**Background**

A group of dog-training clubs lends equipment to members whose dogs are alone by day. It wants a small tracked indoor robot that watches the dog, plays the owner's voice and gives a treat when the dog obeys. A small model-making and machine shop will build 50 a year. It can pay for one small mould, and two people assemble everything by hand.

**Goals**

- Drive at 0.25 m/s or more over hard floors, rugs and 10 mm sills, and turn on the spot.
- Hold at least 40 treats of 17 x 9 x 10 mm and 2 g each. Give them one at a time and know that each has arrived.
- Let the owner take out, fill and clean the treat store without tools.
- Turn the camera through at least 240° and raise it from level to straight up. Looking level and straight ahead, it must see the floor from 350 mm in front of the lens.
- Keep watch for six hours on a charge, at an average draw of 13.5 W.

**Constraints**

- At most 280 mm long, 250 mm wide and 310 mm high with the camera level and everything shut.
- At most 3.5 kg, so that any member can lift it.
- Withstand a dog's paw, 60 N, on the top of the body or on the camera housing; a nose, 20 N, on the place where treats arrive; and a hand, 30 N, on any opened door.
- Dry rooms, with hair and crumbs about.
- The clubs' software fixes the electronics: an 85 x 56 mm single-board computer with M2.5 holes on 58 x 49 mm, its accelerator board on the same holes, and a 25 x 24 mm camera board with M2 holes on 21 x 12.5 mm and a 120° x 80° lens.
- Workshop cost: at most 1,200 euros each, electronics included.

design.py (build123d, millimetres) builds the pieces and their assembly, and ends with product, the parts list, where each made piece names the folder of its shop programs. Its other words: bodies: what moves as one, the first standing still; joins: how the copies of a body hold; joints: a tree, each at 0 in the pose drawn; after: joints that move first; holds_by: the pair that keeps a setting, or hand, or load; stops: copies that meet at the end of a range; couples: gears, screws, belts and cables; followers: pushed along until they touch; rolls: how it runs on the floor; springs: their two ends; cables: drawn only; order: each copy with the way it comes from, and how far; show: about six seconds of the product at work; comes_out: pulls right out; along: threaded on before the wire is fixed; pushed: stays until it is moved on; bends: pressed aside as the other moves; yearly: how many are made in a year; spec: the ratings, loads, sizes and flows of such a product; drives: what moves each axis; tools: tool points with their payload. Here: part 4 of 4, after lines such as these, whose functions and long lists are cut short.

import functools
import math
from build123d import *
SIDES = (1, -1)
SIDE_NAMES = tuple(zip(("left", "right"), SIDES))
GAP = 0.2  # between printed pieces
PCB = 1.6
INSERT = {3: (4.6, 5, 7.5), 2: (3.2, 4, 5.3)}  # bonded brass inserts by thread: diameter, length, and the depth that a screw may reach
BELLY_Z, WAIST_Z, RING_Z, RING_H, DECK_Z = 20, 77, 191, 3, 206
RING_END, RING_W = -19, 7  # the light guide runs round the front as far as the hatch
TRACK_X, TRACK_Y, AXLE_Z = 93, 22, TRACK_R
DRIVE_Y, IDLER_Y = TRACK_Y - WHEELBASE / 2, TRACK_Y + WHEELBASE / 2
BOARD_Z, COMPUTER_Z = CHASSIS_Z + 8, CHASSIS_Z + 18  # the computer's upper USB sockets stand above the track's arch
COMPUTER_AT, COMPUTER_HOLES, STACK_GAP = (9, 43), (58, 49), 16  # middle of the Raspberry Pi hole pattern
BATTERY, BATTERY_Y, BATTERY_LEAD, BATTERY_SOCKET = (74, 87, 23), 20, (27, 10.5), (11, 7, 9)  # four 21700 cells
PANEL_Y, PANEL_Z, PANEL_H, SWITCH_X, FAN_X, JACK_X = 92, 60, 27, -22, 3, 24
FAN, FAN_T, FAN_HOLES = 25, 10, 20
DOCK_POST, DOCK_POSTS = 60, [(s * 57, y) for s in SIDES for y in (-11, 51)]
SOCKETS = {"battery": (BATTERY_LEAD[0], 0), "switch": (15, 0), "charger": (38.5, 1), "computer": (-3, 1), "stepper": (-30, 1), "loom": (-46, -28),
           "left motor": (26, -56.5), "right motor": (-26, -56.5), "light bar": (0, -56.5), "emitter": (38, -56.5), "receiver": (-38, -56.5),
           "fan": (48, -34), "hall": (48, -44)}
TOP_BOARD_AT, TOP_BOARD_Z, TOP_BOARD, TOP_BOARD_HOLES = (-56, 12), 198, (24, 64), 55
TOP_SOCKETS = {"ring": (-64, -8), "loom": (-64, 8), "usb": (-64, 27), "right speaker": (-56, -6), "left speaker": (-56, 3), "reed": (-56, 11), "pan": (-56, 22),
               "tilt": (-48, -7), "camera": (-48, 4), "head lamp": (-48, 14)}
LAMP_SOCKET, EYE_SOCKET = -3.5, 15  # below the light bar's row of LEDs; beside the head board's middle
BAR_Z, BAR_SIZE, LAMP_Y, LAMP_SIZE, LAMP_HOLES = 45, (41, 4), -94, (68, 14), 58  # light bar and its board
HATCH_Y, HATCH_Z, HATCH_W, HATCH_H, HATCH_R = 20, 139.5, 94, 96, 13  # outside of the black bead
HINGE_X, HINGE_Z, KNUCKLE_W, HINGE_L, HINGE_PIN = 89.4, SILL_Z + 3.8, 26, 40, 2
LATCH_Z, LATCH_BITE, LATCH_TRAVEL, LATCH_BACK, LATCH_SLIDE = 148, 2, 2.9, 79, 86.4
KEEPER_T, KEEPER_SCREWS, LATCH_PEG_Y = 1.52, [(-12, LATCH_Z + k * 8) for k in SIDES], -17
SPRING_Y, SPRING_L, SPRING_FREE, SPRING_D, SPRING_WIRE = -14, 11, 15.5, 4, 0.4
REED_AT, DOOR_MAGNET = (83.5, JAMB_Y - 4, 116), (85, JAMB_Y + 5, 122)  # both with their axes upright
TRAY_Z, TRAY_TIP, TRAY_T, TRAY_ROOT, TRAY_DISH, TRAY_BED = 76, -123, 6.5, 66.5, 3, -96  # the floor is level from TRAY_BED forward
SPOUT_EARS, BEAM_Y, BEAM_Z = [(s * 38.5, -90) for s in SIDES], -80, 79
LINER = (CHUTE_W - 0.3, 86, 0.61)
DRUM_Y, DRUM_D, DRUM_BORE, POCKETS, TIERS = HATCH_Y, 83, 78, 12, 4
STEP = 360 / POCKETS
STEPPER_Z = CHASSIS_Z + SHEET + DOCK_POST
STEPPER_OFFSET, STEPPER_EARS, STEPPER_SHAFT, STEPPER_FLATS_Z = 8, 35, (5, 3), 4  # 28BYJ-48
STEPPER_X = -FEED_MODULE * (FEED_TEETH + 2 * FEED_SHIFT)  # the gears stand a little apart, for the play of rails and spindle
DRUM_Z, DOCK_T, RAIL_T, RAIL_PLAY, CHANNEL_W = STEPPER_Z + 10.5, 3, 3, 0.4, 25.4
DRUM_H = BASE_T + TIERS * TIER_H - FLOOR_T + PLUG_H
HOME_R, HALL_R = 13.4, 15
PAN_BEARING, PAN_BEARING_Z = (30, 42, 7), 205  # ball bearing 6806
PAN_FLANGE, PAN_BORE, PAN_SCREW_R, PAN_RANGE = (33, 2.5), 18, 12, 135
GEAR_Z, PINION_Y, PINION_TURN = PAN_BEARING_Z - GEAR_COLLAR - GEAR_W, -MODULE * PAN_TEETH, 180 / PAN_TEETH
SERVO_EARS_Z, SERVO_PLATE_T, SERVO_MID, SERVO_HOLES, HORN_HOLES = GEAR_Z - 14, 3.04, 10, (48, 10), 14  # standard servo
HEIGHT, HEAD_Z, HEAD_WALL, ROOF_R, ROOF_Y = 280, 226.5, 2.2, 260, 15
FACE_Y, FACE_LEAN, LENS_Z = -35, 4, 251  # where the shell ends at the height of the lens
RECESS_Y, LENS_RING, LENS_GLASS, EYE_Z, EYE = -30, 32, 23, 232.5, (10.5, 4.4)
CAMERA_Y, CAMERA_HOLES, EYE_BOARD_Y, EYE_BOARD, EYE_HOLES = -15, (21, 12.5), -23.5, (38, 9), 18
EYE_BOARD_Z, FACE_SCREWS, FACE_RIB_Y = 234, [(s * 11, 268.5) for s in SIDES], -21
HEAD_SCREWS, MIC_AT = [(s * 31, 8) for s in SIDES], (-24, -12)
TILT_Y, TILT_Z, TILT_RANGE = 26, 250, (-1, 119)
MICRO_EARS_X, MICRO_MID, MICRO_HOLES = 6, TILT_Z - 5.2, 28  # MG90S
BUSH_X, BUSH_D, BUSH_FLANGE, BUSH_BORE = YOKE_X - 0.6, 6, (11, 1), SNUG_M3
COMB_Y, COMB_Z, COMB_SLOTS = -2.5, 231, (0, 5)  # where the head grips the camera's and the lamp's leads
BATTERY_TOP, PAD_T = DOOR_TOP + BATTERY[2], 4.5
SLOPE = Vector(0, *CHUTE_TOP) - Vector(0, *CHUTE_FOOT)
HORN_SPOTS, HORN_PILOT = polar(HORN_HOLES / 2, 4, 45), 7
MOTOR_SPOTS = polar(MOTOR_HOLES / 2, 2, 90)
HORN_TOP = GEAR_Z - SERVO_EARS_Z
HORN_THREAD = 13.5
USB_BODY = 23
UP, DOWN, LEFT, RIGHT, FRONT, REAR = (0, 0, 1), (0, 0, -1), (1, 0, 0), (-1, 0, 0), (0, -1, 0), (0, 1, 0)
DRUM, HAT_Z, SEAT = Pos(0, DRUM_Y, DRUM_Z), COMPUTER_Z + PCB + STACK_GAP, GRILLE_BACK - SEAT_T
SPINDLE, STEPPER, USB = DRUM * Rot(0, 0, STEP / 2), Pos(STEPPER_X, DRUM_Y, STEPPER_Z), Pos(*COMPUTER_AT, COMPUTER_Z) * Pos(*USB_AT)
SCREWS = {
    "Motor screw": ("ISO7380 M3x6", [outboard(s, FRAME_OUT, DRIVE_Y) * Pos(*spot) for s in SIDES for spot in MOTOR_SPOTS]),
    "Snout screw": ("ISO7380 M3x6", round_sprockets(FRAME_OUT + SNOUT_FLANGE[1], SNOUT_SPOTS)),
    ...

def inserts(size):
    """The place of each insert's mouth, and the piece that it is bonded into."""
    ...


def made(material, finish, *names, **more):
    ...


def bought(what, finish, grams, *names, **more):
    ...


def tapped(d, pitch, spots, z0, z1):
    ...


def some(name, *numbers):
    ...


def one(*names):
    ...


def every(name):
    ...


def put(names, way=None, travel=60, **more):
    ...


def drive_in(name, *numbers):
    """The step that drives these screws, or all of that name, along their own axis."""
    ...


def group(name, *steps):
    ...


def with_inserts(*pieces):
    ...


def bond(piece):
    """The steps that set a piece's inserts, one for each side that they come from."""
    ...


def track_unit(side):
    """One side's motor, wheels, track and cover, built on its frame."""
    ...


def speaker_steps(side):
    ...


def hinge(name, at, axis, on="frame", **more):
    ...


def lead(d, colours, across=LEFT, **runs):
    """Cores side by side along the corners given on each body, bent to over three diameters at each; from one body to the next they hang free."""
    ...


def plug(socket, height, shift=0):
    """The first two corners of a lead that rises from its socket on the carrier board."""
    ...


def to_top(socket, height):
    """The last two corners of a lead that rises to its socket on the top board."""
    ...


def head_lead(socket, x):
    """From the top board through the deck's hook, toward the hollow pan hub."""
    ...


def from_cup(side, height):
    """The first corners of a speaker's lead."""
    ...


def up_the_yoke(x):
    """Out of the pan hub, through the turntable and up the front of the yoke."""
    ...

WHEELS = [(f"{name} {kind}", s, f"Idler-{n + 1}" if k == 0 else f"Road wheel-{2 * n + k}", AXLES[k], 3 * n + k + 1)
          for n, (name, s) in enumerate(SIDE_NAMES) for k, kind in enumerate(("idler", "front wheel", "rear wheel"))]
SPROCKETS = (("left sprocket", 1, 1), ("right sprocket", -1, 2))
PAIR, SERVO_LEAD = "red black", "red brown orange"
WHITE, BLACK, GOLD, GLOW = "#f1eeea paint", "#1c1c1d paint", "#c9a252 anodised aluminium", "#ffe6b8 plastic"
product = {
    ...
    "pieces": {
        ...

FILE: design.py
        **made("aluminium 6061-T6", GOLD, "Track cover", "Grille"),
        **made("aluminium 6061-T6", "#1c1c1d anodised aluminium", "Snout", "Stub axle", "Road axle", "Tensioner"),
        **made("aluminium 6061-T6", "aluminium", "Bearing housing", "Pan hub"),
        **made("brass C360", "brass", "Sprocket hub", "Stepper pinion", "Tilt bush"),
        **made("stainless steel 303", "stainless steel", "Spindle"),
        **made("stainless steel 304", "stainless steel", "Latch spring"),
        **made("stainless steel 304", BLACK, "Chute liner"),
        **made("FR4", "green plastic", "Carrier board", "Top board", "Lamp board", "Head board"),
        **{name: {"bought": kind} for name, (kind, _) in SCREWS.items()},
        **{name: {"bought": kind} for name, kind in (
            ("Set screw", "ISO4026 M3x4"), ("Axle washer", "ISO7089 M3"), ("Socket nut", "ISO4035 M8x1"), ("Clinch nut", "CLINCH M4"),
            ("Carrier standoff", "STANDOFF M3x8"), ("Computer standoff", "STANDOFF M2.5x18"), ("Hinge pin", "ISO2338 2x40"), ("Cassette leg", "ISO2338 3x14"),
            ("Home magnet", "MAGNET 4x2"), ("Door magnet", "MAGNET 6x3"),
            ("Dock magnet", "MAGNET 10x3"), ("Cassette magnet", "MAGNET 10x3"), ("Spindle washer", "ISO7089 M3"), ("Fan nut", "ISO4032 M2.5"),
            ("Draw nut", "ISO4032 M3"), ("Switch", "SWITCH rocker"), ("Charge socket", "JACK 5.5x2.1"))},
        **bought("knurled brass insert M3 4.6 x 5", "brass", (0.4,), "M3 insert", material="brass C360", threads=tapped(3, 0.5, [(0, 0)], 0, -INSERT[3][1])),
        **bought("knurled brass insert M2 3.2 x 4", "brass", (0.15,), "M2 insert", material="brass C360", threads=tapped(2, 0.4, [(0, 0)], 0, -INSERT[2][1])),
        **bought("wave spring washer 6.4 x 12, free height 1.6, 80 N at 1", "blackened steel", (0.2,), "Clutch washer"),
        **bought("circlip DIN 471 17 x 1", "blackened steel", (0.8,), "Circlip", flexible=True),
        **bought("endless woven polyester band 36 x 0.6 x 470", "#d8d2c0 plastic", (10,), "Track cord"),
        **bought("geared DC motor 25GA 12 V 75:1 100 rpm 0.95 N m with Hall encoder", "steel", (95,), "Gearmotor", threads=tapped(3, 0.5, MOTOR_SPOTS, 0, -5.5)),
        **bought("geared DC motor 25GA 12 V 75:1 100 rpm 0.95 N m with Hall encoder", "steel", (1.6,), "Gearmotor shaft"),
        **bought("standard servo 6 V 270 degrees 1 N m with disc horn", "black plastic", (52,), "Pan servo"),
        **bought("standard servo 6 V 270 degrees 1 N m with disc horn", "aluminium", (5,), "Pan horn", threads=tapped(3, 0.5, HORN_SPOTS, HORN_TOP, HORN_TOP - 3)),
        **bought("micro servo MG90S 6 V 0.22 N m with horn", "#3b3550 plastic", (13,), "Tilt servo"),
        **bought("micro servo MG90S 6 V 0.22 N m with horn", "aluminium", (1.7,), "Tilt horn",
                 threads=[{"male": False, "d": 2.5, "pitch": 0.45, "from": [BUSH_X, TILT_Y, TILT_Z], "to": [HORN_THREAD, TILT_Y, TILT_Z]}]),
        **bought("geared stepper motor 28BYJ-48 12 V 64:1", "steel", (33, 1.5), "Stepper", "Stepper shaft"),
        **bought("ball bearing 6806 2RS 30 x 42 x 7", "steel", (10, 15), "Pan bearing inner", "Pan bearing outer"),
        **bought("ball bearing 686 2RS 6 x 13 x 5", "steel", (0.9, 1.8), "Wheel bearing inner", "Wheel bearing outer"),
        **bought("ball bearing 6803 2RS 17 x 26 x 5", "steel", (3, 5), "Sprocket bearing inner", "Sprocket bearing outer"),
        **bought("lithium-ion battery pack 4S 21700 14.4 V 84 Wh with protection board and thermistor", "#2a5db0 plastic", (300,), "Battery"),
        **bought("single-board computer Raspberry Pi 5 5 V 7 W with heat sink and fan", "#2f7d46 plastic", (70,), "Computer"),
        **bought("fan 25 x 25 x 10 5 V 0.4 W", "black plastic", (6,), "Fan"),
        **bought("neural accelerator board Hailo-8 AI HAT 5 V 2 W", "#2f7d46 plastic", (22,), "Accelerator"),
        **bought("USB camera module 4K 5 V 1 W with M12 wide-angle lens 120 x 80 degrees and microphone input", "#10283a plastic", (12,), "Camera"),
        **bought("USB-A plug moulded on its lead", "black plastic", (5,), "USB plug"),
        **bought("electret microphone 6 mm in rubber holder", "black plastic", (0.5,), "Microphone"),
        **bought("speaker 40 mm 4 ohm 3 W", "black plastic", (27,), "Speaker"),
        **bought("addressable RGB COB LED strip 2.7 mm 5 V 1 W self-adhesive", GLOW, (2,), "LED strip"),
        **bought("infrared LED 3 mm 940 nm", "#30304a plastic", (0.2,), "Beam emitter"),
        **bought("phototransistor 3 mm 940 nm", "black plastic", (0.2,), "Beam receiver"),
        **bought("Hall sensor 3.3 V with lead", "black plastic", (0.3,), "Hall switch"),
        **bought("reed sensor 4 x 15 with lead", "black plastic", (0.5,), "Reed switch"),
        **bought("hexagon standoff M3 x 60", "aluminium", (3.5,), "Dock post", threads=tapped(3, 0.5, [(0, 0)], 0, DOCK_POST)),
        **bought("spacer 2.7 x 5 x 16", "aluminium", (0.6,), "Stack spacer"),
        **bought("dog treat", "#9a5f2c plastic", (2,), "Treat", prop=True),
    },
    "bodies": {
        "frame": ["Tub-1"],
        **{name: [f"{piece}-{n}" for piece in ("Sprocket", "Drive cap", "Sprocket hub", "Gearmotor shaft", "Set screw")]
                 + some("Sprocket bearing outer", 2 * n - 1, 2 * n) + some("Sprocket screw", 3 * n - 2, 3 * n - 1, 3 * n) for name, _, n in SPROCKETS},
        **{name: [copy, *some("Wheel bearing outer", 2 * k - 1, 2 * k)] for name, _, copy, _, k in WHEELS},
        "pan": with_inserts("Turntable", "Yoke") + one("Pan hub", "Pan gear", "Pan bearing inner", "Tilt servo", "Tilt servo screw", "Tilt plate", "Bush screw")
               + some("Tilt bush", 2) + every("Pan screw") + every("Yoke screw") + every("Tilt plate screw"),
        "pinion": one("Pan pinion", "Pan horn") + every("Pinion screw"),
        "tilt": one("Head shell", "Bezel", "Left stripe", "Right stripe", "Lens window", "Lamp window", "Camera", "Head board", "Microphone",
                    "Tilt horn", "Tilt bush", "Clutch washer", "Horn screw") + with_inserts("Head cover", "Face plate")
                + every("Head screw") + every("Face screw") + every("Camera screw") + every("Head board screw"),
        "hatch": with_inserts("Hatch door") + one("Hinge pin", "Latch keeper", "Latch spring", "Door magnet") + every("Keeper screw"),
        "latch": one("Latch", "Latch button"),
        "cassette": one("Cassette case", "Cassette lid", "Detent") + some("Cassette floor", 1, 2, 3) + some("Cassette magnet", 1, 2)
                    + some("Cassette leg", 1, 2, 3, 4, 5) + every("Detent screw"),
        "carousel": one("Spindle", "Spindle gear", "Spindle washer", "Spindle screw", "Home magnet") + some("Star wheel", 1, 2, 3, 4),
        "dispenser": one("Stepper shaft", "Stepper pinion"),
    },
    "joins": [
        *[[f"Wheel bearing outer-{b}", copy, "press"] for _, _, copy, _, k in WHEELS for b in (2 * k - 1, 2 * k)],
        *[[f"Sprocket bearing outer-{b}", f"Sprocket-{n}", "glue"] for _, _, n in SPROCKETS for b in (2 * n - 1, 2 * n)],
        *[[f"Track-{n}", f"Track cord-{n}", "overmould"] for _, _, n in SPROCKETS],
        *[[f"M{size} insert-{k}", f"{host}-1", "glue"] for size in INSERT for k, (_, host) in enumerate(inserts(size), 1)],
        *[[leg, "Cassette case-1", "glue"] for leg in some("Cassette leg", 1, 2, 3, 4, 5)],
        *[[f"{name}-{k}", "Chassis-1", "press"] for name in ("Clinch nut", "Carrier standoff", "Computer standoff") for k in (1, 2, 3, 4)],
        *[[*one(a, b), "glue"] for a, b in (
            ("Battery pad", "Chassis"), ("Light bar", "Tub"), ("Beam emitter", "Spout"), ("Beam receiver", "Spout"), ("Chute liner", "Spout"),
            ("Hall switch", "Dock"), ("Stepper pinion", "Stepper shaft"), ("Home magnet", "Star wheel"), ("LED strip", "Light guide"),
            ("Hatch surround", "Hatch frame"), ("Door magnet", "Hatch door"), ("Reed switch", "Hatch frame"), ("Hinge pin", "Hatch door"),
            ("Latch button", "Latch"), ("Bezel", "Head shell"), ("Left stripe", "Head cover"), ("Right stripe", "Head cover"),
            ("Lens window", "Face plate"), ("Lamp window", "Face plate"), ("Microphone", "Head shell"), ("Kick pad", "Hatch frame"))],
        *[[f"{name}-{k}", holder, "glue"] for k in (1, 2)
          for name, holder in (("Dock magnet", "Dock-1"), ("Cassette magnet", "Cassette case-1"), ("Speaker pad", f"Speaker cup-{k}"))],
        ["Switch-1", "Tub-1", "snap"], ["USB plug-1", "Computer-1", "press"], ["Cassette lid-1", "Cassette case-1", "snap"], ["Treat-1", "Spout-1", "rests"],
    ],
    "joints": [
        *[hinge(name, (s * TRACK_X, DRIVE_Y, AXLE_Z), LEFT) for name, s, _ in SPROCKETS],
        *[hinge(name, (s * TRACK_X, *axle), LEFT) for name, s, _, axle, _ in WHEELS],
        hinge("pan", (0, 0, PAN_BEARING_Z), UP, range=[-PAN_RANGE, PAN_RANGE]),
        hinge("pinion", (0, PINION_Y, GEAR_Z), UP),
        hinge("tilt", (0, TILT_Y, TILT_Z), RIGHT, "pan", range=list(TILT_RANGE)),
        # The dispenser feeds when it counts up: the carousel then turns anticlockwise from above, and brings an emptied pocket under each floor's hole
        hinge("dispenser", (STEPPER_X, DRUM_Y, STEPPER_Z), DOWN),
        hinge("hatch", (HINGE_X, HATCH_Y, HINGE_Z), REAR, range=[0, 90], after={"latch": LATCH_TRAVEL}, holds_by=one("Latch", "Hatch frame")),
        {"name": "latch", "type": "slide", "on": "hatch", "moves": "latch", "at": [LATCH_BACK + 2, LATCH_PEG_Y, LATCH_Z], "axis": REAR, "range": [0, LATCH_TRAVEL]},
        {"name": "cassette", "type": "slide", "on": "frame", "moves": "cassette", "at": [0, DRUM_Y, DRUM_Z], "axis": LEFT, "range": [0, 140], "comes_out": True,
         "after": {"latch": LATCH_TRAVEL, "hatch": 90}, "holds_by": one("Cassette magnet", "Dock magnet")},
        hinge("carousel", (0, DRUM_Y, DRUM_Z), UP, "cassette", holds_by=one("Detent", "Spindle gear")),
    ],
    "bends": [one("Kick pad", "Hatch door"), one("Detent", "Spindle gear")],
    # A 1:1 gear pair that parts when the cassette comes out: the pinion's teeth push the spindle's gear on
    "followers": [{"joint": "carousel", "between": one("Spindle gear", "Stepper pinion"), "pushed": True}],
    "stops": [{"joint": "hatch", "at": 0, "between": one("Hatch door", "Hatch frame")}, {"joint": "hatch", "at": 90, "between": one("Hatch door", "Hatch frame")},
              {"joint": "latch", "at": 0, "between": one("Latch", "Latch keeper")}, {"joint": "latch", "at": LATCH_TRAVEL, "between": one("Latch", "Latch keeper")},
              {"joint": "cassette", "at": 0, "between": one("Cassette case", "Dock")}],
    "springs": [{"copy": "Latch spring-1", "from": ["latch", [(LATCH_BACK + LATCH_SLIDE) / 2, SPRING_Y, LATCH_Z]],
                 "to": ["hatch", [(LATCH_BACK + LATCH_SLIDE) / 2, SPRING_Y + SPRING_L, LATCH_Z]]}],
    "couples": [
        # The servo's pinion drives the pan gear; its drive is listed at the pan joint
        {"follows": "pinion", "drive": "pan", "ratio": -1, "between": one("Pan pinion", "Pan gear")},
        *[{"follows": name, "drive": SPROCKETS[s < 0][0], "between": [copy, f"Sprocket-{1 + (s < 0)}"], "belt": f"Track-{1 + (s < 0)}"} for name, s, copy, _, _ in WHEELS],
    ],
    # The robot rolls on its tracks, which lie between the sprockets and the floor
    "rolls": {"along": FRONT, "wheels": [[name, f"Sprocket-{n}"] for name, _, n in SPROCKETS]},
    "drives": [
        *[{"joint": name, "by": [f"Gearmotor-{n}", f"Gearmotor shaft-{n}"], "rated": 0.3, "peak": 0.95, "speed": 600} for name, _, n in SPROCKETS],
        {"joint": "pan", "by": one("Pan servo", "Pan horn"), "rated": 0.3, "peak": 0.95, "speed": 180},
        {"joint": "tilt", "by": one("Tilt servo", "Tilt horn"), "rated": 0.07, "peak": 0.22, "speed": 180},
        {"joint": "dispenser", "by": one("Stepper", "Stepper shaft"), "rated": 0.032, "peak": 0.05, "speed": 75},
    ],
    "tools": [{"on": "Camera-1", "at": [0, RECESS_Y, LENS_Z], "payload_kg": 0}, {"on": "Cassette case-1", "at": [0, DRUM_Y, DRUM_Z + DRUM_H / 2], "payload_kg": 0.1}],
    # Rails. Battery, 14.4 V, behind a 7 A fuse. A 19 V, 3 A adapter at the rear socket charges it through a BQ24650 (2 A, then 16.8 V, ending at 0.2 A,
    # only while the pack's thermistor reads 0 to 45 C), and meanwhile feeds the robot past the battery, through a diode and a MOSFET.
    # The rear switch cuts every drive at once. It also starts the 5 V rail, which the controller holds on until the computer has shut down,
    # and drops when the battery is low. 5 V, 5 A (TPS54560): computer, accelerator, camera, amplifier, lights, fan. 6 V, 3 A (TPS5430): servos.
    # 3.3 V, 0.3 A (AMS1117): controller, sensors.
    # Gearmotors: one DRV8871 each, pulsed down to 12 V and limited to 1.6 A, on a six-core lead with the encoder's two inputs; they brake by shorting.
    # Stepper: four pulsed MOSFETs with flyback diodes, five-core lead. Pan and tilt servos: timer outputs, three-core leads; after its clutch has
    # slipped, the tilt servo finds the head's place again at the lower stop. Speakers: PAM8403, two-core leads. Light ring: one data line, for any colour.
    # Light bar and infrared lamp: one MOSFET each. Spout beam, Hall switch and the hatch's reed switch, which stops the feed and the tracks:
    # controller inputs. The stepper steps on, a whole tooth at a time, until the beam sees a treat; the Hall switch counts the turns.
    # Computer: eight-core lead for 5 V, serial link and sound, and a flat cable to the accelerator; it runs its own cooler. Rear fan: two-core lead.
    # All that the top carries plugs into the top board, with plugs small enough for the yoke's channel; the microphone is wired to the camera.
    # On each board, leads that would do harm if swapped have unlike plugs: JST ZH, two-way for beam and reed, three-way for the ring, four-way for the head lamp.
    # Two leads join top and base, a 14-core loom and the camera's USB lead, each long enough for the top to lie beside the base.
    "cables": [
        *lead(2, "red yellow black", frame=[*plug("battery", 72), *[(BATTERY_LEAD[0], -30, z) for z in (72, 88)],
                                            *[(*BATTERY_LEAD, z) for z in (88, BATTERY_TOP + BATTERY_SOCKET[2])]]),
        *[core for s in SIDES for core in lead(2, "red", frame=[*plug("switch", 95, 2 * s), (SOCKETS["switch"][0] + 2 * s, 38, 95),
                                                                *[(SWITCH_X + 3.5 * s, PANEL_Y - 15, z) for z in (95, PANEL_Z + 2)]])],
        *lead(1.5, PAIR, frame=[*plug("charger", 95), (JACK_X, PANEL_Y - 11.5, 95), (JACK_X, PANEL_Y - 11.5, PANEL_Z + 3)]),
        *lead(0.8, PAIR, REAR, frame=[*plug("fan", 100), (SOCKETS["fan"][0], 50, 100), *[(FAN_X, PANEL_Y - 7, z) for z in (100, PANEL_Z + FAN / 2)]]),

        *lead(0.3, "orange", frame=[(COMPUTER_AT[0] + x, COMPUTER_AT[1], z + PCB + 1.5) for x, z in ((30, COMPUTER_Z), (38, COMPUTER_Z), (38, HAT_Z), (32, HAT_Z))]),
        *lead(1.5, "red red black black grey white green yellow", frame=[
            *plug("computer", 98), *[(SOCKETS["computer"][0], COMPUTER_AT[1] - 24.5, z) for z in (98, HAT_Z + PCB + 3.5)]]),
        *[core for name, s in SIDE_NAMES for core in lead(1.2, "red white black blue green yellow", frame=[
            *plug(f"{name} motor", 69), *[(s * 26, y, z) for y, z in ((-87, 69), (-87, 35), (-78, 35), (-78, 64), (-69, 64), (-69, 56))],
            (s * 8, -69, 43), (s * 8, -69, AXLE_Z), (s * 8, DRIVE_Y - 11.5, AXLE_Z)])],
        *lead(1, PAIR, frame=[*plug("light bar", 69), (0, -68, 69), *[(0, y, BAR_Z + LAMP_SOCKET) for y in (-68, LAMP_Y + PCB)]]),
        *[core for name, s in zip(("emitter", "receiver"), SIDES) for core in lead(0.8, PAIR, frame=[
            *plug(name, 68), (s * 32, -67, 68), (s * 32, BEAM_Y, 68), *[(s * 39, BEAM_Y, z) for z in (68, BEAM_Z - 1)]])],
        *lead(1, "red orange yellow white blue", frame=[*plug("stepper", 87), (SOCKETS["stepper"][0], 8, 87),
                                                        *[(STEPPER_X - STEPPER_OFFSET - 15, DRUM_Y, z) for z in (87, STEPPER_Z - 17)]]),
        *lead(0.8, "red black white", REAR, frame=[*plug("hall", 105), (SOCKETS["hall"][0], DRUM_Y, 105), (0, DRUM_Y + 28, 105),
                                                   *[(0, DRUM_Y + y, DRUM_Z - 1.2) for y in (28, HALL_R + 2.1)]]),
        *lead(5, "black", frame=[*plug("loom", 92), *[(-73, y, z) for y, z in ((-15, 92), (62, 92), (62, 126), (-30, 126), (-30, 160))], *to_top("loom", 160)]),
        *lead(3.5, "black", frame=[*[(USB * Pos(x, 0)).position for x in (-USB_BODY, -USB_BODY - 12)], (-80.5, USB.position.Y, 104),
                                   *[(-79.5, y, z) for y, z in ((-30, 104), (-30, 138), (45, 138))], (-76, 45, 170), *to_top("usb", 170)]),
        *lead(1, PAIR, REAR, frame=[*from_cup(-1, 176), (TOP_BOARD_AT[0], -40, 176), *to_top("right speaker", 176)]),
        *lead(1, PAIR, REAR, frame=[*from_cup(1, 172), (-40, -57, 172), (TOP_BOARD_AT[0], -30, 172), *to_top("left speaker", 172)]),
        *lead(0.8, "white white", REAR, frame=[(REED_AT[0] - 2, REED_AT[1], REED_AT[2] + 2), *[(70, -33, z) for z in (REED_AT[2] + 2, 168)],
                                               (50, -61, 168), (-33, -61, 168), (TOP_BOARD_AT[0], -22, 168), *to_top("reed", 168)]),
        *lead(1, SERVO_LEAD, REAR, frame=[*[(x, PINION_Y, SERVO_EARS_Z - 26) for x in (SERVO_MID - 20, TOP_BOARD_AT[0])], *to_top("pan", SERVO_EARS_Z - 26)]),
        *lead(0.8, "red green black", REAR, frame=[*to_top("ring", 184)[::-1], (-74.8, TOP_SOCKETS["ring"][1], 184),
                                                   *[(-74.8, y, RING_Z + RING_H / 2) for y in (TOP_SOCKETS["ring"][1], RING_END - GAP)]]),
        *lead(1, SERVO_LEAD, REAR, frame=head_lead("tilt", -4), pan=[(-4, 3, 205), (-4, 3, 215.5), (-4, TILT_Y - 2, 227), (-4, TILT_Y - 2, MICRO_MID - 11.4)]),
        # From the yoke's mouth to the comb, the head's leads are as far apart at the one end of the tilt as at the other, and nearer in between
        *lead(2, "black", frame=head_lead("camera", 0), pan=up_the_yoke(0),
              tilt=[(COMB_SLOTS[0], COMB_Y + 2, COMB_Z), *[(COMB_SLOTS[0], CAMERA_Y + 3.1, z) for z in (COMB_Z, LENS_Z - 12)]]),
        *lead(1, PAIR, REAR, frame=head_lead("head lamp", 4), pan=up_the_yoke(4),
              tilt=[*[(COMB_SLOTS[1], y, COMB_Z) for y in (COMB_Y + 2, -9)], *[(EYE_SOCKET, y, EYE_BOARD_Z) for y in (-14, EYE_BOARD_Y + PCB)]]),
        *lead(0.8, PAIR, tilt=[(*MIC_AT, HEAD_Z + HEAD_WALL + 5), (*MIC_AT, 238), (MIC_AT[0], -7, LENS_Z), *[(-8, y, LENS_Z) for y in (-7, CAMERA_Y + PCB)]]),
    ],
    # The machine screws of the track units, gears, horns and fan get thread-locker.
    # Each lead is plugged in as its piece goes on, and the two between top and base while the top lies beside it; the steps leave this out
    "order": [
        *track_unit(1), *track_unit(-1),
        group("chassis", put("Chassis-1"), put(some("Clinch nut", 1, 2, 3, 4), UP, 5), put(some("Carrier standoff", 1, 2, 3, 4), DOWN, 10),
              put(some("Computer standoff", 1, 2, 3, 4), DOWN, 10), put("Battery pad-1", DOWN, 5), put(some("Dock post", 1, 2, 3, 4), UP, 10), drive_in("Post screw"),
              put("Carrier board-1", UP), drive_in("Carrier screw"), put("Computer-1", UP), put(some("Stack spacer", 1, 2, 3, 4), UP, 20),
              put("Accelerator-1", UP, 45), drive_in("Stack screw")),
        group("spout", put("Spout-1"), put("Chute liner-1", [round(v, 4) for v in SLOPE.normalized()], LINER[1] + 2), put("Beam emitter-1", LEFT, 10), put("Beam receiver-1", RIGHT, 10)),
        group("dock", put("Dock-1"), put(some("Dock magnet", 1, 2), UP, 12), put("Hall switch-1", UP, 10), put(one("Stepper", "Stepper shaft"), DOWN, 15),
              drive_in("Stepper screw"), put("Stepper pinion-1", UP, 10)),
        group("face", put("Face plate-1"), *bond("Face plate"), put("Lens window-1", FRONT, 5), put("Lamp window-1", FRONT, 5), put("Head board-1", REAR, 12),
              drive_in("Head board screw"), put("Camera-1", REAR, 20), drive_in("Camera screw")),
        group("yoke", put("Yoke-1"), *bond("Yoke"), put(one("Tilt servo", "Tilt horn"), LEFT, 30), drive_in("Tilt servo screw"), put("Tilt plate-1", LEFT, 10),
              drive_in("Tilt plate screw")),
        group("cover", put("Head cover-1"), *bond("Head cover"), put(one("Left stripe", "Right stripe"), UP, 5)),
        group("head", put("Head shell-1"), put("Microphone-1", path=[[0, 0, 8], [8, 0, 22], [0, 60, 0]]), put("@face", FRONT, 30), drive_in("Face screw"),
              put("@yoke", REAR, 35), put("Clutch washer-1", LEFT, 20), put("Tilt bush-1", LEFT, 25), drive_in("Horn screw"), put("Tilt bush-2", RIGHT, 25),
              drive_in("Bush screw"), put("@cover", REAR), drive_in("Head screw"), put("Bezel-1", path=[[0, -2, 2], [0, -30, 6]]),
              put("Turntable-1", DOWN, 10), *bond("Turntable"), drive_in("Yoke screw")),
        group("pan drive", put("Servo plate-1"), put(one("Pan servo", "Pan horn"), DOWN, 20), drive_in("Pan servo screw"), put("Pan pinion-1", UP, 10),
              drive_in("Pinion screw")),
        group("hatch", put("Hatch frame-1"), put("Reed switch-1", RIGHT, 10), put("Kick pad-1", LEFT, 20),
              put("Hatch door-1", (1, 0, 1), 30, turn={"at": [HINGE_X, 0, HINGE_Z], "axis": REAR, "angle": 45}), *bond("Hatch door"),
              put("Hinge pin-1", FRONT, 90), put("Hatch surround-1", LEFT, 25), put("Door magnet-1", path=[[0, 0, 5], [-12, 0, 0]]), put("Latch-1", RIGHT, 12),
              put("Latch spring-1", RIGHT, 10), put("Latch keeper-1", RIGHT, 10), drive_in("Keeper screw")),
        group("left side", put("Left shell-1"), *bond("Left shell"), *speaker_steps(1), put("@hatch", path=[[-14, 0, 0], [0, 0, -125]]), drive_in("Hatch screw"),
              put("Latch button-1", LEFT, 12)),
        group("right side", put("Right shell-1"), *bond("Right shell"), *speaker_steps(-1)),
        group("light ring", put("Light guide-1"), put("LED strip-1", UP, 5)),
        group("pan bearing", put("Bearing housing-1"), put(one("Pan bearing inner", "Pan bearing outer"), UP, 10)),
        group("top", put("Deck-1"), *bond("Deck"), put("Top board-1", DOWN, 25), drive_in("Top board screw"), put("@pan bearing", DOWN, 25), drive_in("Housing screw"),
              put("Pan hub-1", UP, 20), put("@head", UP, 10), put("Pan gear-1", DOWN, 25), drive_in("Pan screw"), put("@pan drive", DOWN, 25),
              drive_in("Servo plate screw"), put("Collar-1", DOWN), put("@light ring", DOWN, 45), put("Front panel-1", DOWN, 45), drive_in("Top screw", 1, 4),
              put("@right side", RIGHT, 100), drive_in("Top screw", 5, 6), put("@left side", LEFT, 100), drive_in("Top screw", 2, 3)),
        group("cassette", put("Cassette case-1"), put(some("Cassette magnet", 1, 2), UP, 12), put(some("Cassette leg", 1, 2, 3, 4, 5), DOWN, 10),
              put("Spindle-1", UP, 65), put("Spindle gear-1", DOWN, 10), put("Spindle washer-1", DOWN, 10), drive_in("Spindle screw"),
              put("Detent-1", path=[[2, 1, 0], [0, 0, -10]]), drive_in("Detent screw"), put("Star wheel-1", UP), put("Home magnet-1", UP),
              *[put(f"{name}-{k + (name == 'Star wheel')}", UP) for k in range(1, TIERS) for name in ("Cassette floor", "Star wheel")], put("Cassette lid-1", UP, 10)),
        put("Tub-1"), *bond("Tub"), put("Light bar-1", path=[[0, 22, 0], [0, 0, 45]]), put("Lamp board-1", path=[[0, 14, 0], [0, 0, 45]]), drive_in("Lamp screw"),
        put("Switch-1", REAR, 30), put("Charge socket-1", REAR, 25), put("Socket nut-1", path=[[0, -18, 0], [0, 0, 30]]),
        put("Fan-1", path=[[0, -12, 0], [0, 0, 40]]), drive_in("Fan screw"), put(some("Fan nut", 1, 2), FRONT, 8),
        put("@left track", LEFT, 85), put("@right track", RIGHT, 85), put("@chassis", UP, 40), drive_in("Foot screw"), put("USB plug-1", path=[[-10, 0, 0], [0, 0, 20]]),
        put("@spout", UP), drive_in("Spout screw"), put("@dock", UP, 30), drive_in("Dock screw"),
        put("@cassette", LEFT, 120),  # it goes in last, through the open hatch
        put("@top", UP, 110), drive_in("Waist screw"), put("Battery-1", DOWN, 30), put("Battery door-1", DOWN, 10), drive_in("Door screw"),
        put("Treat-1", path=[[0, 0, 3], [0, -30, 0]]),
    ],
    "show": [
        {"move": {"roll": 120, "pan": 70}, "seconds": 1.3}, {"move": {"pan": -70, "tilt": 60}, "seconds": 1.5}, {"move": {"pan": 0, "tilt": 0}, "seconds": 1},
        {"light": True, "move": {"dispenser": 2 * STEP}, "seconds": 1}, {"move": {"roll": 0}, "seconds": 1.2},
    ],
    "spec": {"grams": 2800,
             "size": [227, 250, HEIGHT], "volts": 14.4, "watts": 13.5, "run_hours": 6,  # on watch with its lights on; driving takes 15 W more
             "loads": [{"on": "Deck-1", "newtons": 60}, {"on": "Head cover-1", "newtons": 60, "at": [0, ROOF_Y, HEIGHT]},  # a dog's paw
                       {"on": "Spout-1", "newtons": 20, "at": [0, TRAY_TIP + 5, TRAY_Z]},  # its nose
                       {"joint": "hatch", "newtons": 30}]},  # a hand on the open door
}
